We've got an integrator who wants a small tracked robot that picks apples by itself, for one grower who can't find pickers any more. It needs an arm with a camera and a hand. The apples are 60 to 80 mm across and up to 300 g, and hang 0.8 to 2.0 m above the ground, up to 450 mm out from the side of the machine. The arm must carry 2 kg at full reach on top of its own hand, because he'll try other tools, so give him an ISO 9409-1-50-4-M6 flange. If the power fails, the apple mustn't drop and the arm mustn't crash down.

It works on wet turf and in dust, not in rain. It has to turn on the spot and drive at 0.15 m/s or better. With the arm folded it must pass a shed door 900 mm wide and 1.7 m high, and stay under 85 kg so two people can push it up a ramp. He wants four hours' picking per charge, including half an hour's driving. Charging is from 120 V and the arm runs on 24 V. His 14-inch laptop and a gamepad ride along, and he'll keep bolting on and moving boxes of his own. He also wants a point at the front for a towing eye, good for 400 N. One stop button has to kill everything, and letting it go must start nothing.

We'd build two a year, at about 45,000 dollars each in parts and shop time. We're a small machine and sheet-metal shop: there's no money for moulds, the deburring tumbler takes nothing over 300 mm, and one fitter puts it all together.

## Design

**Reaching 2.0 m and still passing the door**

1. *The arm stands on a lift with 250 mm of travel.* The shoulder is 1,064 mm above the ground. The flange is 892 mm from it and the finger pads 164 mm further, so a straight arm spans 1,056 mm. An apple at 2.0 m is then only 226 mm beyond the machine's side, which lies 262 mm from the arm's axis. Raised 250 mm, the arm reaches 540 mm out. A fixed frame 250 mm taller would also reach, but everything on it would ride 250 mm higher on rough ground, and the arm, folded upright, would stand 1,766 mm high at a 1,700 mm door. An arm 120 mm longer would add 2 × 9.81 × 0.12 = 2.4 N m at the shoulder, which has nothing to spare (decision 6).

2. *The arm is in the middle, with a table on one side only.* This makes 756 mm over gamepad and track bolts. A table on both sides would pass 950 mm. The stretched arm tips the machine with about 55 N m at most. The other 57 kg hold it with at least 57 × 9.81 × 0.203 = 114 N m about the track's edge, on the table's side.

**Turning on wet turf**

3. *Each track has its own 24 V gearmotor and a 10:32 chain.* A turn on the spot asks about 0.8 × 640 N × 0.684 m / 4 = 88 N m. Over tracks 366 mm apart that is 24 N m at each wheel, and perhaps 31 with drag. Directly coupled, the motor's 19 N m peak would stall. Through the chain it gives 23.6 N m rated and 59 peak, at 0.22 m/s. The hull is welded 3 mm 5052 sheet with six 10 mm drains. Its sealed controller, contactor and fuse holder stand 15 mm off the floor.

**A frame that the integrator can keep changing**

4. *The frame is 20 mm T-slot bar, 440 × 800 × 485 mm, on two 40 × 80 risers.* A welded tube frame would need drilling for every new box, and steel bar of this section would weigh three times as much. The risers lift the frame 40 mm clear of the tracks. A stub of 40 × 40 bar at the front takes the towing eye. The table's two bearers stand out 258 mm, each on one M5 screw. Somebody who leans on a corner may bring 465 N there, which tips the machine with the arm folded. That is 465 × 0.258 = 120 N m, or 120 / 0.01 = 12 kN in a screw that yields at about 9. So a 4 mm plate braces each bearer to its post, with two screws in either, and none of them takes over 465 × 0.268 / 0.1 = 1,250 N. The bar beyond the brace sees 465 × 143 / 750 = 89 MPa of its 170. The post below the brace sees 465 × 268 / 750 = 166, and the table's own weight adds 25 × 129 / 750 = 4. That leaves nothing, so the table posts must become 20 × 40 bar before release.

**A lift that stays level**

5. *The lift is a scissor jack, wound by hand.* A motorised column would save 26 turns of a 19 mm socket; the price aim decides against it. About 16 kg ride on it, so at its lowest the screw pulls 157 N / tan 10.5° = 850 N. The Tr 16 × 4 thread locks itself. Hardened tooth sectors keep the plate level. The arm's 74 N m peak twists the front and rear jack arms with 37 N m each, so a welded strip closes each channel into a box. Lowered, the plate is drawn down on the frame's rails.

**2 kg at full stretch**

6. *Six axes use two sizes of actuator.* Fewer axes couldn't come at an apple past a branch and also twist it off. All joints have a frameless motor, a 100:1 strain wave gear and a crossed-roller bearing, which takes the tilting moment in one row.
   - J2, shoulder: 46 to 52 N m needed, depending on how heavy the links and the hand come out; 17.5 of it is from the 2 kg at the flange. Motor and gear give 0.69 × 100 × 0.7 = 48 N m rated and 74 peak; the gear allows 51 mean.
   - J1 turns about the vertical and J3 carries only what lies beyond the elbow. Both need less and use the same unit.
   - J5, wrist: 2 kg at 167 mm is 3.3 N m and the hand adds about as much, of 13 N m rated. J4 sees the same with the wrist bent square, and J6 less.

7. *The links are sand-cast A356 with 3.2 mm walls.* Milling can't reach round inside them, and a carbon lay-up isn't our trade. Aluminium also carries off the motors' heat. The upper arm sees 52,000 × 32 / 220,000 = 8 MPa, so stiffness matters, not strength.

8. *Past its base, all the arm's wiring runs inside.* It passes each hollow shaft and a slip ring, so no cable catches on branches and J1, J4 and J6 turn endlessly. There are no brakes, to save length, mass and money. When power goes, a relay loads the motors as generators, and the arm should sink at about 20° a second.

**Holding an apple without power**

9. *Two opposed worms drive the fingers.* They centre the fruit, and their 4.8° lead is meant to lock. The pads stand 95 mm apart at their front edge and close by 85 mm. A 20 N grip with friction of 0.3 holds 2 × 20 × 0.3 = 12 N, against 3 N of apple. The motor's peak of 2.3 N m at the worm shaft gives 2.3 × 22 × 0.45 / 2 = 11.4 N m at each crank, or about 235 N at the pads, so current limits the grip to 20 to 40 N.

**Power and stops**

10. *Tracks and arm have separate supplies.* The tracks may draw 2 × 9 A, more than the arm's 12.5 A adapter gives. They use two 12 V 9 Ah batteries; a 540 Wh power station feeds the arm. The yellow stop cuts both, and it is the only one: whoever hit a second stop for the tracks in a fright would leave the arm running. The tracks then wait for a start button and the arm for its power button.

**Making two a year**

- Hull and jack channels: laser-cut and bent; side plates and table braces: only cut. Bends need their radius, and the jack's pivots are reamed in line afterwards.
- Frame bars: sawn. Table: routed plywood.
- Links: cast round cores from four patterns, with both ends bored.
- Actuator shells, caps and shafts: turned. A shell's bearing seat is cut in one chucking with the stator's seat, a cap's with its pilot.
- Hand: milled 6061, with 7075 cranks and bronze sectors on a hardened worm.
- Wheels: turned and milled PA6. Pads, sleeves, camera pod and connector box: printed PA12. None needs a mould.
- Pieces over 300 mm miss the tumbler, so their edges are chamfered on the router or deburred by hand.
- Bought: tracks, chains, gearmotors, lead screw, bearings, cameras, batteries and their charger, power station, stop and start button. Arm motors, gears, encoders and slip rings are made to order.

**Putting it together, with one fitter**

1. Weld the hull; fit its electrics and batteries.
2. Fit the gearmotors and axles. Build the wheels on their hubs and fit them, then chains and side plates. Slide the axles in, lever the tracks on and tension them.
3. Bolt on risers, frame, table braces and table.
4. Mesh the jack on the bench, lower it in and add the arm plate. Put in the power station, and strap or screw down the table's equipment; double-sided tape, not drawn yet, is to hold the small serial adapter.
5. Build each actuator on the bench, reaming its dowel holes through both pieces together.
6. Join the arm from the base outward. Each harness has a spare loop, so it is plugged in outside the link; for service it comes apart the same way.
7. Fit the hand, wire the table, stick on its label and test the stop.

**Against the brief**

- Picking by itself: to be tested. Arm, cameras and laptop are there; the picking software is still to be written.
- Fruit at 0.8 to 2.0 m, 450 mm out: met, 540 mm at the top with the jack raised, and 660 at the bottom without winding it down.
- 2 kg at full reach: to be tested. The 46 to 52 N m lie about the 48 N m rating, and a load held between the finger pads adds 3, which makes 49 to 55. Held still, that asks at most 55 / 100 = 0.55 N m of a motor rated at 0.69, as the gear's friction then helps; the gear's 51 N m is a mean over the time it turns. Lifting can ask more than the 48 N m, though well under the 74 N m peak, so lifts at full stretch may have to be short. How hot J2 gets with 2 kg held out must be measured; if it is too hot, J2 needs a longer motor.
- Flange: met, four M6 on a 50 mm circle, a 31.5 mm pilot and a 6 mm pin hole.
- Apples of 60 to 80 mm: met for size. Bruising is to be tested, as the pads are hard nylon with low domes.
- Power failure: grip and sinking speed to be tested. The worms lock only above a friction of about 0.08; if they creep, the hand's motor needs a brake, and so do J2 and J3 if the arm sinks too fast.
- Turning: to be tested. It runs above the motors' rating, so only in short bursts.
- 0.15 m/s: met, 0.22.
- Door: met, 756 × 1,516 mm with the arm turned in line.
- 85 kg: the budget is 65 kg and could grow to 75; to be weighed. Pushing it up the ramp also turns the gearmotors, whose drag must be measured.
- Four hours: to be tested. The station allows 135 W before losses, and the arm should average under 40. The batteries hold 216 Wh, against 84 for half an hour at rated current. The laptop runs on its own battery.
- Charging from 120 V: open, as no charger is in the model yet. The tracks' batteries have a 24 V socket, and need a 120 V charger for 24 V lead-acid; the power station must be ordered with its own. The first is to give 2 A; such batteries usually take 0.3 of their capacity, here 0.3 × 9 = 2.7 A. From empty that is 9 / 2 = 4.5 hours and a slow end, so they charge overnight.
- His own boxes, a crate for the apples among them: met, with drop-in slot nuts, which he buys extra; the frame's own slide in from the bars' ends before it is built.
- Wet turf and dust: to be tested. Laptop and power station are open to rain.
- Laptop and gamepad: met. Loose, they would slide off on the ramp, so each has a strap through two slots in the table, and two screws from below hold the control box. The laptop's strap lies behind its keys, and goes over the lid when that is shut.
- Somebody leaning on the table: the braces hold 465 N on a corner, the posts only once they are heavier (decision 4), and the machine can tip. The table and its load, 5 kg, bring the balance 30 mm nearer, so the 57 kg without the arm hold with 57 × 9.81 × 0.203 = 114 N m. The table's edge lies 245 mm outside the track. It takes 114 / 0.245 = 465 N there to tip the machine with the arm folded, and (114 - 55) / 0.245 = 241 N with the arm stretched out over the table. So the controller must let the arm pass over the table only folded; that is still to be programmed and tested. A grown man who sits on the edge still tips the machine. With the arm stretched toward the tree it takes (114 + 55) / 0.245 = 690 N to tip it, and on a corner that bends the post as now drawn first, with 690 × 268 / 750 = 247 MPa. Sitting stays an open hazard: the label against it has still to be added to the model, and we must ask the buyer about a folding leg under the table.
- Towing eye, 400 N: met. An M8 clamps the stub with about 10 kN, and its plate, weakest at the countersink, sees 400 × 120 / 4 / 132 = 91 MPa of 240.
- Stops: the circuit is laid out for it; to be tested on each machine.
- 45,000 dollars: not costed; parts and shop hours must be added up before release. The hand-wound jack, stock bar and absence of moulds serve it.
- Sway: open. The raised jack has no guide posts and will sway; how far the hand then moves must be worked out and measured, and posts added if it misses fruit.

design.py (build123d, millimetres) builds the pieces and their assembly, and ends with product, the parts list, where each made piece names the folder of its shop programs. Its other words: bodies: what moves as one, the first standing still; joins: how the copies of a body hold; joints: a tree, each at 0 in the pose drawn; stops: copies that meet at the end of a range; loops: pins that close a linkage; couples: gears, screws, belts and cables; followers: pushed along until they touch; springs: their two ends; cables: drawn only; order: each copy with the way it comes from, and how far; show: about six seconds of the product at work; yearly: how many are made in a year; spec: the ratings, loads, sizes and flows of such a product; drives: what moves each axis; tools: tool points with their payload; tolerances: datums, sizes and fits that matter, by piece. Part 1 of 5:

FILE: design.py
"""A tracked apple picker: a six-axis arm with camera and gripper on a scissor jack, in a T-slot frame on a tracked base.

x runs across the vehicle toward the tree, y along it away from the sign, z up.
"""

import math
from contextlib import contextmanager
from types import SimpleNamespace as Sizes

from build123d import *


# ---------------------------------------------------------------- standard parts
PITCH = {2: 0.4, 2.5: 0.45, 3: 0.5, 4: 0.7, 5: 0.8, 6: 1, 8: 1.25, 10: 1.5, 12: 1.75}
CLEAR = {2: 2.4, 2.5: 2.9, 3: 3.4, 4: 4.5, 5: 5.5, 6: 6.6, 8: 9, 10: 10.5}
CAP_HEAD = {2: 3.8, 2.5: 4.5, 3: 5.5, 4: 7, 5: 8.5, 6: 10, 8: 13}  # ISO 4762
BUTTON_HEAD = {2.5: 4.7, 3: 5.7, 4: 7.6, 5: 9.5, 6: 10.5, 8: 14}  # ISO 7380
SUNK_HEAD = 2.24  # ISO 10642, times the diameter
HEXAGON = {5: (8, 3.5, 4.7, 6.2), 6: (10, 4, 5.2, 7), 8: (13, 5.3, 6.8, 9.2)}  # across flats, bolt head, lock nut without and with its collar
E_CLIP = (9, 18.5, 1.1)  # DIN 6799: groove, outside, thickness
BEARINGS = {6802: (15, 24, 5, 17.9), 6801: (12, 21, 5, 14.9), 625: (5, 16, 5, 8.5), 6002: (15, 32, 9, 20.4)}  # bore, outside, width, inner ring
BOARD_T, PANEL_NUT_T, BUSH_D, BUSH_L, PRESS = 1.6, 2, 8, 7, 0.02
X, Y, Z = Vector(1, 0, 0), Vector(0, 1, 0), Vector(0, 0, 1)
FLIP = Rot(180, 0, 0)

# ---------------------------------------------------------------- tracked base; one side is drawn, the other is the same turned round
BASE_Y, AXLE_Z, AXLE_Y, AXLE_D = 362, 110, 342, 15
HULL_X, HULL_T, TUB_T, HULL_BEND, HULL_TOP, HULL_FLOOR, HULL_LIP = 120, 3, 3, 4, 70, -55, 317
HULL_NOSE = [(374, HULL_FLOOR), (397, -32), (397, 45), (323, 64)]  # (y, z) from the middle of the axles
TRACK_X, TRACK_T, CLEAT_H, CLEATS, LUG_H, LUG_W = (133, 233), 8, 6, 48, 12, 14
WHEEL_X, WHEEL_D, WHEEL_RIM, HUB_D, SPOKES, SPOKE_W = (150, 216), 192, 6, 68, 6, 8
HUB_SLEEVE, HUB_FLANGE, HUB_BORE, HUB_GRIP, HUB_BC, HUB_DOWEL = 40, 66, 29, 0.08, 54, (6, 40)  # a metal hub carries bearings, wheel and sprocket
DRIVE_TEETH, CROWN, CORD_R = 15, 12, WHEEL_D / 2 + 3  # a toothed crown on each side of a wheel drives the lugs
PLATE_X, PLATE_T, PLATE_EDGE = 237, 6, [(397, 29, 4), (345, 53, 20), (200, 62, 0), (92, 66, 40)]
ROLLER_Y, ROLLER_D, ROLLER_X, ROLLER_PIN = 50, 45, (153, 213), 12  # behind the side plates' ears; they hold the track's lugs clear of their pins and clips
ROLLER_Z, EAR_Z = (WHEEL_D - ROLLER_D) / 2, 102
BRACKET_Y, BRACKET_W, BRACKET_TOP, BRACKET_SCREWS = 160, 100, 63, (35, 20)
RIB_Y, RIB_Z, RIB_H, RIB_T, SLOT_Y = 262, 38, 19, 3, 168
WHEEL_FLOAT = 0.8  # between an axle's spacer and the side plate, which seats on the bent brackets alone
TAKE_UP = (-12, 6)  # how far an axle slides to tension its track
LUG_T, TENSION_Z, BLOCK_Y, BLOCK_Z, BLOCK_T, BLOCK_BOLTS = 12, 20, (302, 366), 45, 14, (320, 30)
CHAIN_PITCH, CHAIN_X, SPROCKET_T, WHEEL_TEETH, MOTOR_TEETH = 9.525, 130, 4.3, 32, 10  # ANSI 35
FLANGE_T = WHEEL_X[0] - CHAIN_X - SPROCKET_T / 2  # of a hub, between its wheel and the sprocket
MOTOR_Y, MOTOR_BC = AXLE_Y - 13 * CHAIN_PITCH, 43
BATTERY, BATTERY_Y, STRAP_W, STRAP_T, STRAP_SCREW, TERMINAL = (151, 65, 95), 118, 24, 3, 35.6, (-62, 22)
DRAIN_D, DRAIN_X, DRAIN_Y, STAND_OFF = 10, 102, (-355, 0, 355), 15  # the open hull drains at its corners and its middle, and its electrics stand clear of the floor
RISER_X, RISER_Y, RISER_BOLTS, HITCH_L, HITCH_SCREWS = 100, (45, 775), (-250, 250), 68, 60
RISER, HITCH_T = (40, 80), 6  # T-slot bar with 8 mm slots for M8
RISER_Z = AXLE_Z + HULL_TOP + RISER[1] / 2

# ---------------------------------------------------------------- frame: 20 x 20 T-slot bar with 6 mm slots for M5
BAR, FRAME_W, FRAME_L, FRAME_Z, MID_Z, TOP_Z = 20, 440, 800, 260, 560, 745
FLOOR_RAILS = (202, 672)
CORNER, CORNER_W, CORNER_T, CORNER_HOLE = 28, 17, 4.5, 18
TABLE_X, TABLE_T, TABLE_SCREWS = (-478, -200), 12, (-412, -268)
BRACE_L, BRACE_T, BRACE_SCREWS = 150, 4, (35, 135)  # a plate from each table bearer to its post
SIGN, SIGN_HOLES = (305, 152, 1), (178, 121)  # North American vehicle plate, 12 x 6 inches
DECK_W, DECK_T, DECK_FLANGE = 190, 4, 26
ARM_PLATE_T, ARM_PLATE_X, PIN_SPACING, BLOCK_W, BLOCK_H = 5, -75, 50, 102, 16
PLATE_TONGUE = 5  # from here back, clear of the laptop's screen, the arm plate runs on to the table side's rail

# ---------------------------------------------------------------- scissor jack
JACK_ARM, JACK_PIVOT, JACK_LIFT, JACK_TEETH, JACK_MODULE = 332, 27, 250, 20, 2.5
JACK_T, LEG_W, ARM_WEB, ARM_R, ARM_END = 2.5, 54, 24, 17, 22
STRUT_W = LEG_W - 2 * JACK_T - 1  # the knee's end play takes up what two bent channels scatter
JACK_PLATE, JACK_BOLTS, CHANNEL_L, CHANNEL_T = (110, 230, 3), (42, 75), 96, 3
TRUNNION, LEAD_D, LEAD, LEAD_L = (42.2, 26, 26), 16, 4, 765  # Tr 16 x 4
BOXED, BOX_PLATE_Y, BOX_PLATE_T = (30, 250), -5.5, 2  # a strip closes each arm to a box, against twist
COLLAR, THRUST = (16, 34, 13), (17, 30, 9)  # clamp collar, and thrust bearing 51103
PIVOT_D, PIN_PLAY, PIN_HEAD, KNEE_D, KNEE_PLAY, PIVOT_TUBE = 14, 0.03, (18, 2), 12, 0.05, (18, 1.5)  # the pivots are reamed in line after bending
JACK_FACE, JACK_SECTOR_R, TOOTH_PLAY, JACK_DOWEL, JACK_DOWEL_R = 5, 16, 0.04, (5, 8), 12  # a cut sector inside each flange of an arm
JACK_PITCH, ARM_PLAY = 360 / JACK_TEETH, 0.3
HEAD_D, HEAD_L, HEAD_SOCKET = 24, 17, 14
JACK_GAP = JACK_TEETH * JACK_MODULE / 2
JACK_LOW, JACK_HIGH = MID_Z + DECK_T + JACK_PLATE[2] + JACK_PIVOT, TOP_Z - JACK_PLATE[2] - JACK_PIVOT
JACK_RISE = (JACK_HIGH - JACK_LOW) / 2
JACK_ANGLE = math.degrees(math.asin(JACK_RISE / JACK_ARM))
JACK_SPAN = math.sqrt(JACK_ARM ** 2 - JACK_RISE ** 2)
NUT_TRAVEL = 2 * (JACK_SPAN - math.sqrt(JACK_ARM ** 2 - (JACK_RISE + JACK_LIFT / 2) ** 2))

# ---------------------------------------------------------------- on the table and in the frame
LAPTOP, LAPTOP_OPEN = (213, 308, 10), 47
LAPTOP_PORTS = [(72, 12, 4.5), (24, 4, 4), (95, 7, 3)]  # along its near side: the Ethernet adapter's, the headset's and the lock's (x, width, height)
BOX, BOX_WALL, BOX_END, BOX_FLOOR = (120, 64, 52), 2.5, 7, 3
USB_AT, DONGLE_AT, PLUG_HOLE = (-13.5, 11.5), (13, 20.5), 17  # (y, z) on the box's end; the holes pass a USB-B plug and the wireless adapter
CONTACT_GRIP = 0.02  # a socket's spring contacts give this much on each side of the plug or pin
ARM_STOP, START_BOX = (70, 70), (110, 70, 62)
START_AT, START_D = (20, START_BOX[1] / 2, 38), 29  # the tracks' shrouded start button, on the far side of its box
STOP_AT, START_BOX_AT = Pos(-298, 662) * Rot(0, 0, 6), Pos(-352, 745)
LAPTOP_PLACE, GAMEPAD_PLACE, BOX_PLACE = Pos(-360, 222) * Rot(0, 0, 3.5), Pos(-430, 636) * Rot(0, 0, 4), Pos(-332, 556) * Rot(0, 0, 9)  # on the table
WEBBING, STRAP_SLOT = (10, 1.2), 2  # a table strap's width and thickness, and half the width of its slots
# Each strap's place on the table, where it goes down through it, and how high it lies: behind the laptop's keys, and between the gamepad's sticks
LAPTOP_STRAP = (LAPTOP_PLACE * Pos(87.5, 0) * Rot(0, 0, 90), -LAPTOP[1] / 2, LAPTOP[1] / 2, LAPTOP[2])
GAMEPAD_STRAP = (GAMEPAD_PLACE * Pos(0, -1.5), -22, 42, 42)
STOP_SCREWS = [(-20, -20), (20, 20)]  # from under the table
BRICK, BRICK_Y, BRICK_LUG, CLAMP_Y, CLAMP_WAY = (200, 70, 40), 520, -43, 579, 7  # mains adapter and cable clamp
STATION, STATION_AT = (170, 240, 200), (15, 715)

# ---------------------------------------------------------------- arm
BASE_H, SHOULDER_L, UPPER_L, FORE_L, WRIST_L, TOOL_L = 156.4, 128.4, 410, 208.4, 105.9, 61.5
SHOULDER_OFF, FORE_OFF = 5.4, 6.4  # the planes of J2 and J3 lie beside the axes of J1 and J4
POSE = (0, 6.5, 137, 0, -53.5, 0)  # J1 to J6, from straight up
LIMITS = (None, 129, 148, None, 120, None)
RATIO = 100
LINK_WALL = 3.2
LINK_PLAY = 0.04  # of a link's bored end on an actuator's shell
SLEEVE_T, COLLAR_H, SEAM = 1, 2, 0.25
FOOT_D, FOOT_H, FOOT_BOLTS = 140, 13, (38, 46)
ARM_Y, ARM_Z = FRAME_L / 2, TOP_Z + ARM_PLATE_T + BLOCK_H + FOOT_H  # the arm's mounting face
BLUE_H, PANEL_X, PANEL_W, PANEL_H, BASE_NECK, BASE_BC = 35, -62, 54, 108, 84, 70
SOCKETS = [(-11, 43), (-11, 63)]  # power and Ethernet, (y, z) on the connector panel
POWER_BUTTON = (-11, 83)
PANEL_WINDOW = 21  # in the shell behind them, for their plugs and a socket wrench
CONTROLLER_D, CONTROLLER_Z = 76, 13
CONTROLLER_PLUGS = [(-24, -13), (-14, 28), (-27, -4)]  # power, Ethernet and the button; all of the board's sockets face up

# Actuators, with z = 0 in the plane of rotation and the motor below it
BIG = Sizes(name="Large", skin=90, half=14, spigot=80, step=16, link_m=4, link_l=(12, 10), link_z=7.8, link_step=60, m=3, can=64, stator=55, rotor=33, iron=14,
            flange=76, flange_t=4, flange_bc=70.5, gear=60, gear_top=6, gear_bc=54, gear_l=12, flex=44, boss=30, flex_bc=20, flex_m=4, dowel_bc=24.5,
            roller=(50, 66, 8), seat=12, bearing=6802, rated=48, peak=74, speed=80)
SMALL = Sizes(name="Small", skin=70, half=12, spigot=61, step=12, link_m=3, link_l=(8, 6), link_z=7, link_step=54, m=2.5, can=49, stator=40, rotor=24, iron=8,
              flange=58.5, flange_t=3.5, flange_bc=54.5, gear=48, gear_top=5, gear_bc=43, gear_l=10, flex=36, boss=25, flex_bc=15, flex_m=3, dowel_bc=20,
              roller=(40, 51, 5), seat=11, bearing=6801, rated=13, peak=34, speed=70)
SPACER_L = 3  # under a board
GEAR_Z, WEB_TOP, WEB_Z, STACK_TOP = -1, -5, -11.5, -15.5
LID_T, FLEX_PILOT, PILOT_PLAY = 5, 1, 0.01  # the pilots' play is a side
DOWEL_D, DOWEL_L, DOWEL_START, SLIP_D, SLIP_H, SLIP_HUB = 3, 10, 15, 32, 7, 9
NUT_H, NUT_PITCH, NUT_RELIEF = 3, 0.5, (0.4, 0.5)  # the output bearing's ring nut; its thread's relief is so deep, and reaches so far to each side of the bearing's face
KEY_T, KEY_LIFT, KEY_W, KEY_PLAY, KEY_R = 1, 2, 2, 0.1, 5.5  # the wire tube's key: thickness, height over the drive board, tongues' width, play a side, and its eye
for j in (BIG, SMALL):
    j.band = j.skin - 2 * SLEEVE_T - 0.4  # a link's end, under the sleeve
    j.top = j.seat + j.roller[2]  # of the crossed-roller bearing
    j.split = j.gear_bc + j.m  # between its rings
    j.rim_z = j.top + 1.5  # where the lid seats on the output ring
    j.lid_z = j.rim_z + 3
    j.lid_top = j.lid_z + LID_T
    j.lid_bc = (j.roller[1] + j.spigot) / 2
    j.journal, j.race = BEARINGS[j.bearing][:2]
    j.nose = j.journal - 1
    j.rear_z = j.lid_top + SLIP_H  # the rear board's underside
    j.stack = (STACK_TOP - j.iron, STACK_TOP)
    j.can_end = j.stack[0] - 4
    j.cap_z, j.cap_back, j.shaft_end = j.can_end - 2.5, j.can_end - 5.8, j.can_end - 7.5
    j.drive_z = j.cap_back - SPACER_L  # the drive board's face toward the motor
    j.key_z = j.drive_z - BOARD_T - KEY_LIFT
    j.tube_end = j.key_z - KEY_T - 1
SHAFT_BORE, SEAL_W, TUBE, TUBE_NOTCH = 9, 2, (6, 0.7), 3
CAP_BOSS, PAD_BORE, HEAT_PAD_T, PAD_GAP = 39, 22.5, 3.5, (105, 140)  # the thermal pad lies on the motor cap's boss, open between these angles for the motor's leads
DRIVE_D, DRIVE_BC, DRIVE_START, REAR_D, REAR_BC = 52, 33, 60, 46, 38
TAIL_ANGLE, LEAD_ANGLE, LEAD_R, SENSOR_R = 45, 120, 16, 8.8  # where the gauges' tail and the motor's lead come down, and the encoder's sensor lies
# The boards' latching sockets, which face outward: the radius of the mouth and its angle on the board
DRIVE_SOCKETS = Sizes(supply=(22.5, 120), signals=(24, 157), sensors=(24, 203), motor=(23, 5 - LEAD_ANGLE), gauges=(24, -TAIL_ANGLE), supply_on=(22.5, 0), signals_on=(24, 38))
PHASE_PITCH = 4.5  # in the motor's plug, which has three contacts of 1.5 for each phase
REAR_SOCKETS = Sizes(supply=(20, 90), signals=(21, 138), encoder=(21, 270))
WRIST_SOCKETS = Sizes(supply=(23, 90), signals=(25, 17), supply_on=(23, 270), signals_on=(25, -17))
CONTROLLER_SOCKETS = Sizes(supply=(23, 14), signals=(17, 24))  # (x, y)

# Tool flange: ISO 9409-1-50-4-M6
TOOL_D, TOOL_PILOT, TOOL_BC, TOOL_WALL = 75, 31.5, 50, 10
POD_X, POD_W, POD_H, POD_Z, POD_POCKET, POD_SCREWS, POD_WAY = -61, 90, 27, (30, 58), 12, (8, 39), 47
WRIST_D, WRIST_BC, WRIST_CAMERAS, WRIST_PLUG = 54, 42, (-23, 5.5), (14.5, -15)  # the wrist board and its sockets
BUTTON_Z, BUTTON_ANGLES, DIMPLE_ANGLES, DIMPLE_D = 49, (75, 285), (98, 262), 3
WINDOW_T, LENS_X, LENS_D, POD_SEAM = 1.5, -5, 6, (42, 0.5)


def barrel(j, depth, crotch, neck):
    """Rows that fan round the inside corner of a link, from its mouth at a joint to the start of its neck."""
    r, s = j.skin / 2, j.half
    return [(r, s, -r, s, r, 2), (r, s + 0.2 * crotch, -r, s + 0.3 * (depth - s), r, 2), (r + 0.1 * crotch, s + 0.5 * crotch, -r, s + 0.8 * (depth - s), r, 2.05),
            (r + 0.3 * crotch, s + 0.75 * crotch, -0.6 * r, depth, r, 2.3), (r + 0.6 * crotch, s + 0.95 * crotch, 0.3 * r, depth, (r + neck) / 2, 2.5),
            (r + 1.3 * crotch, s + crotch, r + 0.6 * crotch, depth, neck, 2.5)]


def mouth(j, x, y):
    return (x, y - j.skin / 2, x, y + j.skin / 2, j.skin / 2, 2)


# The links' skins, with x along the link and y along its joint: inner x, inner y, outer x, outer y, half width, fullness
HALF_UPPER = barrel(BIG, 63, 5, 39) + [(75, 19, 75, 63, 36, 2.5), (120, 18, 120, 64, 33, 2.4), (175, 17, 175, 64, 32, 2.4)]
UPPER_ROWS = HALF_UPPER + [(UPPER_L - a, b, UPPER_L - c, d, w, n) for a, b, c, d, w, n in HALF_UPPER[::-1]]
SHOULDER_ROWS = barrel(BIG, 57, 4, 41) + [(58, 16, 58, 56, 40, 2.5), (68, 5, 68, 55, 41, 2.3), (78, -19, 78, 53, 43, 2.15), mouth(BIG, 90, SHOULDER_OFF),
                                          mouth(BIG, 103, SHOULDER_OFF), mouth(BIG, SHOULDER_L - BIG.half, SHOULDER_OFF)]
FORE_ROWS = barrel(BIG, 57, 5, 37) + [(72, 17, 72, 57, 32, 2.4), (100, 9, 100, 55, 30, 2.3), (130, -10, 130, 50, 32, 2.15), mouth(SMALL, 158, FORE_OFF),
                                      mouth(SMALL, 182, FORE_OFF), mouth(SMALL, FORE_L - SMALL.half, FORE_OFF)]
WRIST_ROWS = barrel(SMALL, 55, 4, 32) + [(46, 14, 46, 53, 31, 2.5), (52, 0, 52, 49, 31, 2.3), (58, -23, 58, 43, 33, 2.15), mouth(SMALL, 68, 0),
                                         mouth(SMALL, 81, 0), mouth(SMALL, WRIST_L - SMALL.half, 0)]
# Each link's two ends: the actuator, the middle of its plane of rotation, and the way into the link
SHOULDER_ENDS = [(BIG, (0, 0, 0), Y), (BIG, (SHOULDER_L, SHOULDER_OFF, 0), -X)]
UPPER_ENDS = [(BIG, (0, 0, 0), Y), (BIG, (UPPER_L, 0, 0), Y)]
FORE_ENDS = [(BIG, (0, 0, 0), Y), (SMALL, (FORE_L, FORE_OFF, 0), -X)]
WRIST_ENDS = [(SMALL, (0, 0, 0), Y), (SMALL, (WRIST_L, 0, 0), -X)]

# ---------------------------------------------------------------- gripper: z along the tool, the fingers open along y
COUPLING_T, HOUSING_Z, HOUSING_TOP, PALM_Z, ROOF_T = 8, -6, 40, 28, 2
HOUSING_BOLTS, HOUSING_SEAT, HOUSING_WALL, HOUSING_BOSS, HOUSING_SEAM = (24, 19), 27, 2, 4.3, (1.2, 0.3)
PALM_T, PALM_W, PALM_TOP = 30, 88, 72
PALM_PAD, INNER_STEP = (14, 24, 2), 36  # the light plate on the palm's nose, and where an inner link narrows to the outer one's width
WIPER_Y, WIPER_T = 53, 5  # felt round each sector's plain back
CAP_T, CAP_H, CAP_SCREW = 3, 17, 11.2  # the worm's thrust caps
WORM_FLOAT, BEARING_SET = 0.03, 0.4  # the worm's play to each cap, and how deep its bearings lie
CRANK_PIVOT, INNER_PIVOT = Vector(30.6, 54.9), Vector(12.7, 61.4)
CRANK_ARM, FINGER_LINK = Vector(31.5, -3.8), Vector(37.6, 43.1)
CRANK_T, OUTER_T, INNER_T, FINGER_R, PIN_D, SIDE_PLAY = 13, 27, 39, 5.5, 4, 0.3
CLOSE, CURL = 46, 20  # the crank's turn over the 85 stroke, and the knuckle's when a finger wraps
STOP_PIN = CRANK_ARM.normalized() * -9 + Z.cross(CRANK_ARM.normalized()) * (FINGER_R + PIN_D / 2)  # from the knuckle
SECTOR_TEETH, SECTOR_FACE, SECTOR_DOWEL, WORM_D, WORM_SPAN, WORM_RUN_OUT = 22, 8, 6.8, 12, (25, 36), 6  # module 1
LEAD_SLANT, CRANK_SLOPE, LINK_SLOPE = (math.degrees(math.atan2(y, x)) for x, y in ((WORM_D, 1), tuple(CRANK_ARM)[:2], tuple(FINGER_LINK)[:2]))
WORM_Z = CRANK_PIVOT.Y - (SECTOR_TEETH + WORM_D) / 2
SPUR_TEETH, PINION_TEETH, SPUR_Y, SPUR_FACE, SPUR_BORE, SPUR_PLAY = 24, 23, 13, 4, 14.5, 0.06  # module 1
PINION_HUB, GRIP_SHAFT, GRIP_FLAT, GRIP_MOTOR, GRIP_BC = (13, 7), 6, 2.5, (22, 40), 15
GRIP_MOTOR_Z = WORM_Z - (SPUR_TEETH + PINION_TEETH) / 2
GRIP_START, GRIP_COUNTER = 45, (5.5, 3)  # the motor's two screws lie on the mount's diagonal, in counterbores to DIN 974
MOUNT_Y, MOUNT_T, MOUNT_LOW, PALM_SCREW_X, PALM_SCREW_Y = 6.5, 6, 10.5, 11.5, -12
PAD_R, PAD_T, PAD_Y, PAD_Z, PAD_SIZE = 70, 4, 54, 150, (64, 58)
STUD_R, STUD_H, STUD_PITCH = 4, 0.6, (9, 7.5)  # low domes, which grip the skin and don't break it
TONGUE, PAD_SCREWS = (PAD_Y + PAD_T, PAD_Y + PAD_T + 7, 157), (132, 150)  # the fingertip runs on behind its pad
SPRING_R, SPRING_WIRE, SPRING_COILS, SPRING_L = 4.3, 1.2, 7, 11.6
LINK_FORK, LINK_HOLES, LEG_HOLE, LEG_L, LEG_RELIEF = 23, (20, 28), 3, 27, 2.8  # the spring's long leg lies in a hole in the inner link's fork
LEG_TURN = math.degrees(math.asin((LEG_HOLE - SPRING_WIRE) / 2 / LINK_FORK) + math.acos(SPRING_R / LINK_FORK))  # where it leaves the coil, from the link's line
SPRING_TURNS, SPRING_PITCH = SPRING_COILS + (270 - LINK_SLOPE - LEG_TURN) / 360, SPRING_WIRE + 0.05
LEG_Z = SPRING_WIRE / 2 + 0.05 + SPRING_PITCH * SPRING_TURNS  # over the pocket's floor


# ================================================================ sketches and holes
def polar(r, degrees):
    return Vector(r * math.cos(math.radians(degrees)), r * math.sin(math.radians(degrees)))


def seat(at, normal=Z, x=None):
    """A place on a face, its z pointing out of the material."""
    normal = Vector(normal)
    return Plane(at, x or (X if abs(normal.X) < 0.9 else Y), normal).location


def bolt_circle(d, z, count, start=0, normal=Z):
    return [seat(polar(d / 2, start + 360 * k / count) + Z * z, normal) for k in range(count)]


def corners(x, y, z, normal=Z):
    return [seat((sx * x, sy * y, z), normal) for sx in (-1, 1) for sy in (-1, 1)]


def radial(d, z, count, start=0):
    return [seat(polar(d / 2, a) + Z * z, polar(1, a), Z) for a in (start + 360 * k / count for k in range(count))]


def outline(points):
    """Half a section, to revolve about Z: corners (r, z), or (r, z, chamfer)."""
    corners, out = [Vector(p[0], 0, p[1]) for p in points], []
    for k, (p, at) in enumerate(zip(points, corners)):
        sides = (corners[k - 1], corners[(k + 1) % len(corners)])
        out += [at + (side - at).normalized() * p[2] for side in sides] if len(p) > 2 else [at]
    return Face(Wire.make_polygon(out))


def ring(bore, outside, z0, z1, chamfer=0):
    edge = (chamfer,) if chamfer else ()
    inner = edge if bore else ()
    return outline([(bore / 2, z0, *inner), (outside / 2, z0, *edge), (outside / 2, z1, *edge), (bore / 2, z1, *inner)])


def shape(points):
    """A flat outline in XY: corners (x, y), or (x, y, radius)."""
    corners, runs = [Vector(p[0], p[1]) for p in points], []
    for k, (p, at) in enumerate(zip(points, corners)):
        a, b = ((side - at).normalized() for side in (corners[k - 1], corners[(k + 1) % len(corners)]))
        if len(p) > 2 and p[2]:
            half = math.radians(a.get_angle(b)) / 2
            runs.append((at + a * p[2] / math.tan(half), at + (a + b).normalized() * p[2] * (1 / math.sin(half) - 1), at + b * p[2] / math.tan(half)))
        else:
            runs.append((at,))
    edges = []
    for run, after in zip(runs, runs[1:] + runs[:1]):
        edges += [Edge.make_three_point_arc(*run)] if len(run) == 3 else []
        edges += [Edge.make_line(run[-1], after[0])] if (run[-1] - after[0]).length > 1e-6 else []
    return Face(Wire(edges))


def box_shape(x0, y0, x1, y1, radius=0):
    return shape([(x0, y0, radius), (x1, y0, radius), (x1, y1, radius), (x0, y1, radius)])


def bar_shape(a, b, radius):
    """A link's outline, round about both of its pivots."""
    a, b = Vector(a), Vector(b)
    along = (b - a).normalized() * radius
    side = Z.cross(along)
    corners = [a - along - side, b + along - side, b + along + side, a - along + side]
    return shape([(p.X, p.Y, radius) for p in corners])


def hole(at, d, depth, through=True, tap=False, ream=False, sink=0, counter=None):
    """A hole below a seat. sink: a countersink's diameter; counter: a counterbore's diameter and depth."""
    return Sizes(at=at, d=d, depth=depth, through=through, tap=tap, ream=ream, sink=sink, counter=counter)


def tapped(seats, d, depth, through=True):
    return [hole(at, d, depth, through, tap=True) for at in seats]


def cleared(seats, d, depth, sunk=False, counter=None):
    return [hole(at, CLEAR[d], depth, sink=SUNK_HEAD * d * sunk, counter=counter) for at in seats]


def drill(holes):
    """Cuts holes in the piece being built. Blind ones end in the drill's point, two pitches below the thread."""
    tools = []
    for h in holes:
        r, top = h.d / 2, 0.4
        points = [(0, top), (r, top)]
        if h.sink:
            points = [(0, 2 * top), (h.sink / 2 + 2 * top, 2 * top), (r, r - h.sink / 2)]
        if h.counter:
            points = [(0, top), (h.counter[0] / 2, top), (h.counter[0] / 2, -h.counter[1]), (r, -h.counter[1])]
        points.append((r, -h.depth))
        if h.through:
            points.append((0, -h.depth))
        elif h.tap:
            core, floor = r - PITCH[h.d] / 2, h.depth + 2 * PITCH[h.d]
            points += [(core, -h.depth), (core, -floor), (0, -floor - 0.6 * core)]
        else:
            points.append((0, -h.depth - 0.6 * r))
        tools.append(Solid.revolve(outline(points), 360, Axis.Z).moved(h.at))
    add(tools, mode=Mode.SUBTRACT)


def threads(holes):
    """The tapped holes of a bought unit, as the product lists them."""
    return [{"male": False, "d": h.d, "pitch": PITCH[h.d], "from": h.at.position, "to": (h.at * Pos(0, 0, -h.depth)).position} for h in holes if h.tap]


def tooth_edges(module, count, angles, thin):
    """Involute teeth of 20 degrees at these angles, with the root between them; thin is the backlash."""
    pitch = module * count / 2
    base, root, tip = pitch * math.cos(math.radians(20)), pitch - 1.25 * module, pitch + module
    involute = lambda r: math.degrees(math.sqrt(max((r / base) ** 2 - 1, 0)) - math.acos(min(base / r, 1)))
    half = lambda r: math.degrees((math.pi * module / 2 - thin) / (2 * pitch)) + involute(pitch) - involute(r)
    edges, last = [], None
    for a in angles:
        up, down = ([polar(r, a + side * half(r)) for r in (root, base, (base + tip) / 2, tip)] for side in (-1, 1))
        edges += [Edge.make_line(last, up[0])] if last else []
        edges += [Edge.make_line(*up[:2]), Edge.make_three_point_arc(*up[1:]), Edge.make_line(up[3], down[3]),
                  Edge.make_three_point_arc(*down[:0:-1]), Edge.make_line(down[1], down[0])]
        last = down[0]
    return edges


def gear_shape(module, count, thin, start=0):
    edges = tooth_edges(module, count, [start + 360 * k / count for k in range(count)], thin)
    return Face(Wire(edges + [Edge.make_line(edges[-1] @ 1, edges[0] @ 0)]))


# ================================================================ standard parts
def make_screw(kind, d, length):
    r, tip = d / 2, min(0.1 * d, 0.6)
    shank = [(0, -length), (r, -length, tip)]
    with BuildPart() as p:
        if kind == "Cap":
            top = d
            revolve(outline(shank + [(r, 0), (CAP_HEAD[d] / 2, 0), (CAP_HEAD[d] / 2, top, 0.1 * d), (0, top)]), Axis.Z)
        elif kind == "Button":
            top, head = 0.55 * d, BUTTON_HEAD[d] / 2
            revolve(outline(shank + [(r, 0), (head, 0), (head, 0.15 * top), (0.8 * head, 0.65 * top), (0.45 * head, top), (0, top)]), Axis.Z)
        elif kind == "Sunk":
            top = 0
            revolve(outline(shank + [(r, r - SUNK_HEAD * r), (SUNK_HEAD * r, 0), (0, 0)]), Axis.Z)
        else:
            revolve(outline(shank + [(r, 0), (0, 0)]), Axis.Z)
            with BuildSketch():
                RegularPolygon(HEXAGON[d][0] / 2, 6, major_radius=False)
            extrude(amount=HEXAGON[d][1])
        if kind != "Hex":
            with BuildSketch(Plane.XY.offset(top)):
                RegularPolygon((0.4 if kind == "Cap" else 0.3) * d, 6, major_radius=False)
            extrude(amount=-0.42 * d, mode=Mode.SUBTRACT)
    return p.part


def make_nut(d):
    flats, _, body, top = HEXAGON[d]
    with BuildPart() as p:
        with BuildSketch():
            RegularPolygon(flats / 2, 6, major_radius=False)
            Circle(d / 2, mode=Mode.SUBTRACT)
        extrude(amount=body)
        revolve(outline([(d / 2, body), (0.47 * flats, body), (0.4 * flats, top), (d / 2, top)]), Axis.Z)
    return p.part


def make_ring(bore, outside, width, chamfer=0):
    """Washers, spacers, pins, bearing rings and the like, standing on z = 0."""
    with BuildPart() as p:
        revolve(ring(bore, outside, 0, width, chamfer), Axis.Z)
    return p.part


def make_bearing(number, inner):
    bore, outside, width, split = BEARINGS[number]
    return make_ring(bore, split, width, 0.3) if inner else make_ring(split + 0.1, outside, width, 0.3)


def make_block(length, width, height, radius=0):
    """A bought unit that is a plain block, standing on z = 0."""
    with BuildPart() as p:
        extrude(box_shape(-length / 2, -width / 2, length / 2, width / 2, radius), height, dir=Z)
    return p.part


def make_clip(groove, outside, width, gap=2):
    with BuildPart() as p:
        revolve(ring(groove, outside, 0, width), Axis.Z)
        extrude(box_shape(0, -gap / 2, outside, gap / 2), width, dir=Z, mode=Mode.SUBTRACT)
    return p.part


def make_set_screw(d, length):
    with BuildPart() as p:
        revolve(outline([(0, -length), (d / 2, -length, 0.5), (d / 2, 0), (d / 4, 0), (d / 4, -1.5), (0, -1.5)]), Axis.Z)
    return p.part


# ================================================================ bent sheet and profiles
def strip(points, t, radius):
    """The section of a bent sheet whose outer face runs through these points, turning left."""
    pts = [Vector(p) for p in points]
    lefts = [Z.cross((b - a).normalized()) for a, b in zip(pts, pts[1:])]
    inner = [p + (a + b) * t / (1 + a.dot(b)) for p, a, b in zip(pts, lefts[:1] + lefts, lefts + lefts[-1:])]
    bent = lambda line, r: [(p.X, p.Y, r * (0 < k < len(line) - 1)) for k, p in enumerate(line)]
    return shape(bent(pts, radius + t) + bent(inner, radius)[::-1])


def channel(width, height, t, radius):
    return strip([(-width / 2, height), (-width / 2, 0), (width / 2, 0), (width / 2, height)], t, radius)


def slot_section(width, height):
    """Outline and voids of a T-slot bar: 20 x 20 with 6 mm slots, or 40 x 40 and 40 x 80 with 8 mm slots."""
    cell = min(width, height)
    slot = [(3.1, 0), (3.1, 1.8), (5.5, 1.8), (5.5, 3.4), (2.8, 6.1)] if cell == BAR else [(4.1, 0), (4.1, 3), (13.5, 3), (13.5, 5), (6, 12.5)]
    points = []
    for k, (run, out) in enumerate(((width, height), (height, width)) * 2):
        side = [(1 - run / 2, 0)]
        for middle in (cell * (n + 0.5) - run / 2 for n in range(run // cell)):
            side += [(middle - u, v) for u, v in slot] + [(middle + u, v) for u, v in slot[::-1]]
        points += [Vector(u, v - out / 2).rotate(Axis.Z, 90 * k) for u, v in side + [(run / 2 - 1, 0)]]
    cores = [(0, cell * (n + 0.5) - height / 2) for n in range(height // cell)]
    voids = [[(-17, -1.5), (-6, -12.5), (6, -12.5), (17, -1.5), (17, 1.5), (6, 12.5), (-6, 12.5), (-17, 1.5)]] if height > cell else []
    return [(round(p.X, 2), round(p.Y, 2)) for p in points], voids, cores, 4.2 if cell == BAR else 6.8


def make_bar(length, width=BAR, height=BAR, holes=()):
    points, voids, cores, core_d = slot_section(width, height)
    with BuildPart() as p:
        with BuildSketch():
            add(shape(points))
            for void in voids:
                add(shape(void), mode=Mode.SUBTRACT)
            with Locations(*cores):
                Circle(core_d / 2, mode=Mode.SUBTRACT)
        extrude(amount=length)
        if holes:
            drill(holes)
    return p.part


def make_post():
    return make_bar(TOP_Z - FRAME_Z)


def table_post_holes():
    return cleared([seat((BAR / 2, 0, TOP_Z - FRAME_Z - BAR / 2), X)], 5, BAR)


def make_table_post():
    return make_bar(TOP_Z - FRAME_Z, holes=table_post_holes())


def make_long_rail():
    return make_bar(FRAME_L - 2 * BAR)


def make_cross_rail():
    return make_bar(FRAME_W - 2 * BAR)


def floor_rail_holes():
    return cleared([seat((0, BAR / 2, FRAME_W / 2 - BAR + s * RISER_X), Y) for s in (-1, 1)], 5, BAR)


def make_floor_rail():
    return make_bar(FRAME_W - 2 * BAR, holes=floor_rail_holes())


def table_bearer_holes():
    return tapped([seat((0, 0, -TABLE_X[0] - FRAME_W / 2))], 5, 15, False)


def make_table_bearer():
    return make_bar(-TABLE_X[0] - FRAME_W / 2, holes=table_bearer_holes())


def riser_holes():
    return tapped([seat((0, -20, 0), -Z)], 8, 18, False)


def make_riser():
    return make_bar(RISER_Y[1] - RISER_Y[0], *RISER, riser_holes())


def make_cross_riser():
    return make_bar(2 * RISER_X - RISER[0], *RISER)


def hitch_holes():
    return tapped([seat((0, 0, 0), -Z)], 8, 20, False)


def make_hitch():
    return make_bar(HITCH_L, RISER[0], RISER[0], hitch_holes())


def hitch_plate_holes():
    return cleared([seat((x, 0, HITCH_T)) for x in (-RISER_X, -HITCH_SCREWS, HITCH_SCREWS, RISER_X)], 8, HITCH_T) + cleared([seat((0, 0, 0), -Z)], 8, HITCH_T, sunk=True)


def make_hitch_plate():
    with BuildPart() as p:
        extrude(box_shape(-HULL_X, -20, HULL_X, 20, 3), HITCH_T, dir=Z)
        drill(hitch_plate_holes())
    return p.part


def make_corner_bracket():
    with BuildPart() as p:
        extrude(shape([(0, 0), (CORNER, 0), (CORNER, CORNER_T), (CORNER_T, CORNER), (0, CORNER)]), CORNER_W / 2, both=True)
        extrude(box_shape(CORNER_T, CORNER_T, CORNER, CORNER), CORNER_W / 2 - 2.5, both=True, mode=Mode.SUBTRACT)
        drill(cleared([seat((CORNER_HOLE, CORNER_T, 0), Y), seat((CORNER_T, CORNER_HOLE, 0), X)], 5, CORNER_T))
    return p.part


def slot_nut_holes(d, wide):
    return tapped([seat((0, 0, -0.8))], d, 8.2 if wide else 4.4)


def make_slot_nut(d, wide):
    """Lies along x under the face of a bar; wide ones are for the 8 mm slots."""
    half = [(3.9, -0.8), (3.9, -3), (9, -3), (9, -6), (6, -9)] if wide else [(2.9, -0.8), (2.9, -1.8), (5, -1.8), (5, -3.2), (3.2, -5.2)]
    with BuildPart() as p:
        extrude(Plane.YZ * shape(half + [(-u, v) for u, v in half[::-1]]), 9 if wide else 5, both=True)
        drill(slot_nut_holes(d, wide))
    return p.part


def flat_piece(face, t, holes):
    with BuildPart() as p:
        extrude(face, t, dir=Z)
        drill(holes)
    return p.part


def table_seats(z):
    return [seat((x, y, z)) for x in TABLE_SCREWS for y in (BAR / 2, FRAME_L - BAR / 2)]


def stop_seats(z):
    return [at * seat((x, y, z)) for at in (STOP_AT, START_BOX_AT) for x, y in STOP_SCREWS]


def table_holes():
    return cleared(table_seats(TABLE_T) + stop_seats(TABLE_T), 5, TABLE_T) + cleared([BOX_PLACE * at for at in box_foot_seats()], 4, TABLE_T)


def make_table():
    """Notched over the top rail, where the arm plate comes down, and slotted for the straps."""
    (x0, x1), notch, near, far = TABLE_X, -FRAME_W / 2 - 3, ARM_Y + PLATE_TONGUE - 3, ARM_Y + DECK_W / 2 + 3
    edge = [(x0, -4), (x1, -4), (x1, near), (notch, near, 6), (notch, far, 6), (x1, far), (x1, FRAME_L + 4), (x0, FRAME_L + 4)]
    with BuildPart() as p:
        add(flat_piece(shape(edge), TABLE_T, table_holes()))
        extrude(strap_slots(), TABLE_T, dir=Z, mode=Mode.SUBTRACT)
    return p.part


def table_brace_seats(z):
    """Two over each bar's slot."""
    return [seat(at) for a in BRACE_SCREWS for at in ((a, BAR / 2, z), (BAR / 2, a, z))]


def make_table_brace():
    """Its two legs are alike, so that it fits at either end of the table."""
    near, far = BAR - 1, BRACE_L
    edge = [(1, 1, 3), (far, 1, 3), (far, near, 3), (near, far, 3), (1, far, 3)]
    return flat_piece(shape(edge), BRACE_T, cleared(table_brace_seats(BRACE_T), 5, BRACE_T))


def make_sign():
    w, h, t = SIGN
    return flat_piece(box_shape(-w / 2, -h / 2, w / 2, h / 2, 12), t, cleared(corners(SIGN_HOLES[0] / 2, SIGN_HOLES[1] / 2, t), 5, t))


def deck_seats(z):
    return corners((FRAME_W - BAR) / 2, DECK_W / 2 - 25, z)


def make_jack_deck():
    """A channel between the rails, drawn with its flanges up; its flat ends lie on them."""
    end = DECK_W / 2 - 3 * DECK_T
    with BuildPart() as p:
        extrude(Plane.YZ * channel(DECK_W, DECK_FLANGE, DECK_T, DECK_T), FRAME_W / 2 - BAR - 2, both=True)
        extrude(box_shape(-FRAME_W / 2, -end, FRAME_W / 2, end, 3), DECK_T, dir=Z)
        drill(cleared(deck_seats(DECK_T), 5, DECK_T) + cleared(corners(*JACK_BOLTS, DECK_T), 6, DECK_T))
    return p.part


def arm_plate_holes():
    """Screws stand down into the top rails' slots and locate the plate; the jack draws it down on both rails."""
    x = (FRAME_W - BAR) / 2
    pins = [(x, k * PIN_SPACING) for k in (-1, 0, 1)] + [(-x, PIN_SPACING)]
    return tapped([seat((*at, ARM_PLATE_T)) for at in pins], 5, ARM_PLATE_T) + cleared(corners(*JACK_BOLTS, ARM_PLATE_T), 6, ARM_PLATE_T)


def make_arm_plate():
    x, y = FRAME_W / 2, DECK_W / 2
    edge = [(ARM_PLATE_X, -y, 3), (x, -y, 3), (x, y, 3), (-x, y, 3), (-x, PLATE_TONGUE, 3), (ARM_PLATE_X, PLATE_TONGUE, 10)]
    return flat_piece(shape(edge), ARM_PLATE_T, arm_plate_holes())


def arm_block_holes():
    return cleared(corners(*JACK_BOLTS, BLOCK_H), 6, BLOCK_H, counter=(11, 6.5)) + tapped(corners(*FOOT_BOLTS, BLOCK_H), 6, BLOCK_H)


def make_arm_block():
    return flat_piece(box_shape(-BLOCK_W / 2, -DECK_W / 2, BLOCK_W / 2, DECK_W / 2, 3), BLOCK_H, arm_block_holes())


# ================================================================ tracked base; side pieces are drawn with x along the vehicle, y up and z outward
def floor_seats(points):
    return [seat((x, y, HULL_FLOOR), -Z) for x, y in points]


STRAP_POINTS = [(0, a * BATTERY_Y + b * STRAP_SCREW) for a in (-1, 1) for b in (-1, 1)]
DRIVER_POINTS = [(x, y) for x in (-72, 22) for y in (-30, 30)]
RELAY_POINTS = [(62, -22), (62, 22)]
FUSE_POINTS = [(-68, 62), (-42, 62)]
PLUG_H, DRIVER_H, FUSE_H, RELAY_H = 24, 26, 28, 42
SWITCH_AT, CHARGE_AT = (seat((x, HULL_NOSE[1][0], 10), Y) for x in (0, -40))


def make_hull_tub():
    line = [(-y, z) for y, z in HULL_NOSE[::-1]] + HULL_NOSE
    with BuildPart() as p:
        extrude(Plane.YZ * strip(line, TUB_T, 4), HULL_X - HULL_T, both=True)
        drill(cleared(floor_seats(STRAP_POINTS), 6, TUB_T) + cleared(floor_seats(DRIVER_POINTS + RELAY_POINTS + FUSE_POINTS), 4, TUB_T)
              + [hole(at, 12.3, TUB_T) for at in (SWITCH_AT, CHARGE_AT)]
              + [hole(at, DRAIN_D, TUB_T) for at in floor_seats([(s * DRAIN_X, y) for s in (-1, 1) for y in DRAIN_Y])]
              + [hole(seat((s * 95, -HULL_NOSE[1][0], 8), -Y), 7, TUB_T) for s in (-1, 1)])
    return p.part


def motor_seats(z):
    return [Pos(MOTOR_Y, 0) * at for at in bolt_circle(MOTOR_BC, z, 4, 45)]


def hull_side_holes():
    return cleared([seat((y, HULL_TOP, RISER_X - HULL_X), Y) for y in RISER_BOLTS], 8, HULL_T)


def make_hull_side():
    knee = HULL_TOP - HULL_BEND - HULL_T
    half = HULL_NOSE + [(HULL_LIP + 5, HULL_NOSE[-1][1]), (HULL_LIP + 5, knee - 3, 2), (HULL_LIP, knee - 3, 2), (HULL_LIP, knee)]
    with BuildPart() as p:
        extrude(shape(half + [(-q[0], *q[1:]) for q in half[::-1]]), HULL_T, dir=-Z)
        extrude(Plane.ZY * strip([(0, knee - 5), (0, HULL_TOP), (-33, HULL_TOP)], HULL_T, HULL_BEND), HULL_LIP, both=True)
        for side in (-1, 1):  # the axles slide here when a track is tensioned
            extrude(bar_shape(*[(side * (AXLE_Y + y), 0) for y in TAKE_UP], 4.5), HULL_T, dir=-Z, mode=Mode.SUBTRACT)
        drill(cleared(motor_seats(0), 5, HULL_T) + [hole(seat((MOTOR_Y, 0, 0)), 28.3, HULL_T)] + hull_side_holes())
    return p.part


def bracket_seats(z):
    return corners(*BRACKET_SCREWS, z)


def make_track_bracket():
    with BuildPart() as p:
        extrude(Plane((0, (BRACKET_TOP + HULL_FLOOR) / 2, 0), Y, -X) * channel(BRACKET_TOP - HULL_FLOOR, PLATE_X - HULL_X, HULL_T, HULL_BEND), BRACKET_W / 2, both=True)
        extrude(Plane.XZ * bar_shape((-22, -28), (22, -28), 4), 2 * BRACKET_TOP, both=True, mode=Mode.SUBTRACT)
        drill(cleared(bracket_seats(0), 5, HULL_T))
    return p.part


def roller_seats(z):
    return corners(ROLLER_Y, ROLLER_Z, z)


def make_side_plate():
    quarter = PLATE_EDGE + [(ROLLER_Y, EAR_Z, 16), (16, 68, 22)]
    half = [(x, -y, r) for x, y, r in quarter[::-1]] + quarter
    with BuildPart() as p:
        extrude(shape(half + [(-x, -y, r) for x, y, r in half]), PLATE_T, dir=Z)
        for side in (-1, 1):
            slots = [((SLOT_Y - 21, 0), (SLOT_Y + 21, 0), 4), (*[(AXLE_Y + y, 0) for y in TAKE_UP], AXLE_D / 2 + 0.2)]
            slots += [(*[(BLOCK_BOLTS[0] + y, z) for y in TAKE_UP], 4.5) for z in (-BLOCK_BOLTS[1], BLOCK_BOLTS[1])]
            for a, b, r in slots:
                extrude(bar_shape(Vector(a) * side, Vector(b) * side, r), PLATE_T, dir=Z, mode=Mode.SUBTRACT)
            drill(cleared([Pos(side * BRACKET_Y, 0) * at for at in bracket_seats(PLATE_T)], 5, PLATE_T))
        drill(cleared(roller_seats(PLATE_T), 8, PLATE_T))
    return p.part

def make_side_rib():
    with BuildPart() as p:
        extrude(Plane.YZ * channel(2 * RIB_Z, RIB_H, RIB_T, 4), RIB_Y, both=True)
        for side in (-1, 1):
            extrude(bar_shape((side * SLOT_Y - 21, 0), (side * SLOT_Y + 21, 0), 4), RIB_T, dir=Z, mode=Mode.SUBTRACT)
            drill(cleared([Pos(side * BRACKET_Y, 0) * at for at in bracket_seats(RIB_T)], 5, RIB_T))
    return p.part


def tension_lug_holes():
    return tapped([seat((s * TENSION_Z, 10, LUG_T)) for s in (-1, 1)], 6, LUG_T)


def make_tension_lug():
    return flat_piece(box_shape(-RIB_Z, 0, RIB_Z, RIB_H), LUG_T, tension_lug_holes())


def axle_block_holes():
    return cleared([seat((BLOCK_BOLTS[0] - AXLE_Y, s * BLOCK_BOLTS[1], 0), -Z) for s in (-1, 1)], 8, BLOCK_T)


def axle_socket():
    return Pos(0, 0, 9) * Face(Wire.make_circle(AXLE_D / 2 + 0.03))


def make_axle_block():
    a, b = (y - AXLE_Y for y in BLOCK_Y)
    with BuildPart() as p:
        extrude(shape([(a, -BLOCK_Z), (b - 20, -BLOCK_Z), (b, 20 - BLOCK_Z), (b, BLOCK_Z - 20), (b - 20, BLOCK_Z), (a, BLOCK_Z)]), BLOCK_T, dir=Z)
        extrude(axle_socket(), BLOCK_T, dir=-Z, mode=Mode.SUBTRACT)
        drill(axle_block_holes())
    return p.part


def axle_holes():
    return tapped([seat((0, 0, 0), -Z)], 8, 18, False)


def make_axle():
    """The bearings' inner rings stand still under their load, so they slide on: g6."""
    r, shoulder, end = (AXLE_D - PRESS / 2) / 2, WHEEL_X[0] - HULL_X, PLATE_X + PLATE_T + 8 - HULL_X
    with BuildPart() as p:
        revolve(outline([(0, 0), (10, 0, 0.5), (10, shoulder, 0.3), (r, shoulder), (r, end, 0.8), (0, end)]), Axis.Z)
        drill(axle_holes())
    return p.part


def make_axle_spacer():
    return make_ring(AXLE_D + 0.2, 20, PLATE_X - WHEEL_X[1] - WHEEL_FLOAT, 0.3)


def make_bearing_spacer():
    """Stands between a wheel's inner rings, so that no push goes through the balls"""
    return make_ring(AXLE_D + 0.2, 20, WHEEL_X[1] - WHEEL_X[0] - 2 * BEARINGS[6002][2], 0.3)


def hub_screw_seats(z, normal=Z):
    return bolt_circle(HUB_BC, z, 3, 30, normal)


def hub_dowel_seats(z, normal=Z):
    return bolt_circle(HUB_BC, z, 3, 90, normal)


def sprocket_seats(z):
    return bolt_circle(HUB_BC, z, 6, 0, -Z)


def wheel_hub_holes():
    dowels = [hole(at, HUB_DOWEL[0] - PRESS, FLANGE_T, ream=True) for at in hub_dowel_seats(-FLANGE_T, -Z)]
    return tapped(sprocket_seats(-FLANGE_T), 6, FLANGE_T) + tapped(hub_screw_seats(-FLANGE_T, -Z), 5, FLANGE_T) + dowels


def make_wheel_hub():
    """Each bearing is pressed in to a shoulder, and kept there by the axle's shoulder or its spacer.
    The sprocket is centred on the spigot, and six screws of 7 kN clamp it, metal to metal, for 170 N m."""
    width, (_, outside, deep, _) = WHEEL_X[1] - WHEEL_X[0], BEARINGS[6002]
    race, way_in, spigot, end = (outside - PRESS) / 2, outside / 2 + 0.25, HUB_SLEEVE / 2 - PRESS, 0.3 - FLANGE_T - SPROCKET_T
    with BuildPart() as p:
        revolve(outline([(way_in, end, 0.3), (spigot, end, 0.5), (spigot, -FLANGE_T), (HUB_FLANGE / 2, -FLANGE_T, 0.5), (HUB_FLANGE / 2, 0, 0.5), (HUB_SLEEVE / 2, 0),
                         (HUB_SLEEVE / 2, width, 1), (race, width, 0.5), (race, width - deep), (HUB_BORE / 2, width - deep), (HUB_BORE / 2, deep), (race, deep), (race, 0), (way_in, -1)]), Axis.Z)
        drill(wheel_hub_holes())
    return p.part


def wheel_holes():
    """The screws' holes are drilled from both sides."""
    width = WHEEL_X[1] - WHEEL_X[0]
    return cleared(hub_screw_seats(width) + hub_screw_seats(0, -Z), 5, width / 2 + 1) + [hole(at, HUB_DOWEL[0], 28, False) for at in hub_dowel_seats(0, -Z)]


def wheel_window():
    with BuildSketch() as window:
        Circle(WHEEL_D / 2 - WHEEL_RIM)
        Circle(HUB_D / 2, mode=Mode.SUBTRACT)
        with PolarLocations(WHEEL_D / 4, SPOKES, 180 / SPOKES):
            Rectangle(WHEEL_D / 2, SPOKE_W, mode=Mode.SUBTRACT)
        fillet(vertices(), 9)
    return window.faces().sort_by(Axis.X)[-1]


def crown_notch(z):
    r = WHEEL_D / 2
    return Pos(0, 0, z) * shape([(r - 11, -5.9, 4.2), (r + 8, -13, 4.2), (r + 8, 13, 4.2), (r - 11, 5.9, 4.2)])


def make_wheel():
    """Pressed on its hub and screwed to the flange. Three dowels drive it, however the nylon swells or creeps: 730 N each at the peak, 5 MPa."""
    width, window, rim = WHEEL_X[1] - WHEEL_X[0], wheel_window(), WHEEL_D / 2 - WHEEL_RIM
    side = [((HUB_SLEEVE - HUB_GRIP) / 2, 0, 1), (rim, 0), (rim, -CROWN), (WHEEL_D / 2, -CROWN, 1)]
    with BuildPart() as p:
        revolve(outline(side + [(q[0], width - q[1], *q[2:]) for q in side[::-1]]), Axis.Z)
        extrude([Rot(0, 0, 360 * k / SPOKES) * window for k in range(SPOKES)], width, dir=Z, mode=Mode.SUBTRACT)
        for z, direction in ((0, -Z), (width, Z)):
            extrude([Rot(0, 0, 360 * k / DRIVE_TEETH) * crown_notch(z) for k in range(DRIVE_TEETH)], CROWN, dir=direction, mode=Mode.SUBTRACT)
        drill(wheel_holes())
    return p.part


def make_roller():
    return make_ring(ROLLER_PIN + 0.2, ROLLER_D, ROLLER_X[1] - ROLLER_X[0])


def roller_pin_holes():
    return tapped([seat((0, 0, PLATE_X - ROLLER_X[0]))], 8, 16, False)


CLIP_Z = (-0.25 - E_CLIP[2] - 0.05, -0.25)  # the groove in a roller's pin


def make_roller_pin():
    r, groove, shoulder, end = ROLLER_PIN / 2, E_CLIP[0] / 2, ROLLER_X[1] - ROLLER_X[0] + 0.25, PLATE_X - ROLLER_X[0]
    with BuildPart() as p:
        revolve(outline([(0, -4), (r, -4, 0.5), (r, CLIP_Z[0]), (groove, CLIP_Z[0]), (groove, CLIP_Z[1]), (r, CLIP_Z[1]), (r, shoulder), (7.5, shoulder), (7.5, end, 0.3), (0, end)]), Axis.Z)
        drill(roller_pin_holes())
    return p.part


def cleat_seats():
    """Places on the tread, evenly spaced along the cords, from the far end of the driving wheel."""
    arc, run, half = math.pi * CORD_R, 2 * AXLE_Y, []
    for way in (2 * k * (arc + run) / CLEATS for k in range(CLEATS // 2)):
        turned = min(way, arc / 2) + max(way - arc / 2 - run, 0)
        half.append(Pos(AXLE_Y - way + turned, 0) * Rot(0, 0, math.degrees(turned / CORD_R)) * Pos(WHEEL_D / 2 + TRACK_T, 0) * Rot(0, 0, -90))
    return half + [Rot(0, 0, 180) * at for at in half]


def make_track():
    """A rubber belt with cleats across its tread, and along each edge a row of lugs that guide and drive it."""
    r, width, seats = WHEEL_D / 2, TRACK_X[1] - TRACK_X[0], cleat_seats()
    with BuildPart() as p:
        extrude(bar_shape((-AXLE_Y, 0), (AXLE_Y, 0), r + TRACK_T) - bar_shape((-AXLE_Y, 0), (AXLE_Y, 0), r), width, dir=Z)
        extrude([at * shape([(-6, -2), (6, -2), (3, CLEAT_H), (-3, CLEAT_H)]) for at in seats], width, dir=Z)
        lug = shape([(-9, 1 - TRACK_T), (-4, -TRACK_T - LUG_H), (4, -TRACK_T - LUG_H), (9, 1 - TRACK_T)])
        extrude([at * Pos(0, 0, z) * lug for at in seats for z in (0, width - LUG_W)], LUG_W, dir=Z)
    return p.part


def pitch_radius(count):
    return CHAIN_PITCH / (2 * math.sin(math.pi / count))


def sprocket_shape(count):
    r, step = pitch_radius(count), 360 / count
    tooth = [(r - 2.55, -0.42), (r + 0.45, -0.2), (r + 2.4, -0.07), (r + 2.4, 0.07), (r + 0.45, 0.2), (r - 2.55, 0.42)]
    return shape([tuple(polar(radius, (k + f) * step))[:2] for k in range(count) for radius, f in tooth])


def make_wheel_sprocket():
    with BuildPart() as p:
        extrude(sprocket_shape(WHEEL_TEETH), SPROCKET_T / 2, both=True)
        drill([hole(seat((0, 0, SPROCKET_T / 2)), HUB_SLEEVE, SPROCKET_T)] + cleared(sprocket_seats(-SPROCKET_T / 2), 6, SPROCKET_T))
    return p.part


def motor_sprocket_holes():
    return tapped([seat((0, 9.5, 8), Y)], 4, 4.2)


def make_motor_sprocket():
    with BuildPart() as p:
        extrude(sprocket_shape(MOTOR_TEETH), SPROCKET_T / 2, both=True)
        revolve(ring(0, 19, 0, 12), Axis.Z)
        drill([hole(seat((0, 0, 12)), 12.03, 12 + SPROCKET_T)] + motor_sprocket_holes())
        extrude(box_shape(-2.02, -7.8, 2.02, 0), 12, both=True, mode=Mode.SUBTRACT)  # keyway for DIN 6885, 4 x 4
    return p.part


def chain_shape(more):
    big, small, span = pitch_radius(WHEEL_TEETH) + more, pitch_radius(MOTOR_TEETH) + more, AXLE_Y - MOTOR_Y
    lean = 90 + math.degrees(math.asin((big - small) / span))
    a, b, c, d = polar(big, -lean), polar(big, lean), polar(small, lean) - X * span, polar(small, -lean) - X * span
    return Face(Wire([Edge.make_three_point_arc(a, X * big, b), Edge.make_line(b, c), Edge.make_three_point_arc(c, X * (-span - small), d), Edge.make_line(d, a)]))


def make_chain():
    # The side plates of a roller chain, bridged outside the teeth
    with BuildPart() as p:
        extrude(chain_shape(4.3) - chain_shape(-4.3), 5.5, both=True)
        extrude(chain_shape(2.45), SPROCKET_T / 2 + 0.2, both=True, mode=Mode.SUBTRACT)
    return p.part


def gearmotor_holes():
    return tapped(bolt_circle(MOTOR_BC, 0, 4, 45), 5, 10, False)


def make_gearmotor():
    with BuildPart() as p:
        revolve(outline([(0, -145), (24, -145, 2), (24, -130), (27, -130, 1), (27, -53), (26, -53), (26, 0, 0.5), (14, 0), (14, 3), (6.05, 3), (6.05, -15), (0, -15)]), Axis.Z)
        drill(gearmotor_holes())
    return p.part


def make_gearmotor_shaft():
    with BuildPart() as p:
        revolve(ring(0, 12, -14.9, 25, 0.5), Axis.Z)
        extrude(Pos(0, 0, 10) * box_shape(-7, 5, 7, 7), 15, dir=Z, mode=Mode.SUBTRACT)  # the flat for the set screw
        extrude(Pos(0, 0, 10) * box_shape(-2, -7.5, 2, -4), 12, dir=Z)  # its key
    return p.part


def make_battery():
    with BuildPart() as p:
        add(make_block(*BATTERY, 3))
        with Locations(*[(TERMINAL[0], s * TERMINAL[1], BATTERY[2] + 3) for s in (-1, 1)]):  # blade terminals
            Box(10, 6.3, 6)
    return p.part
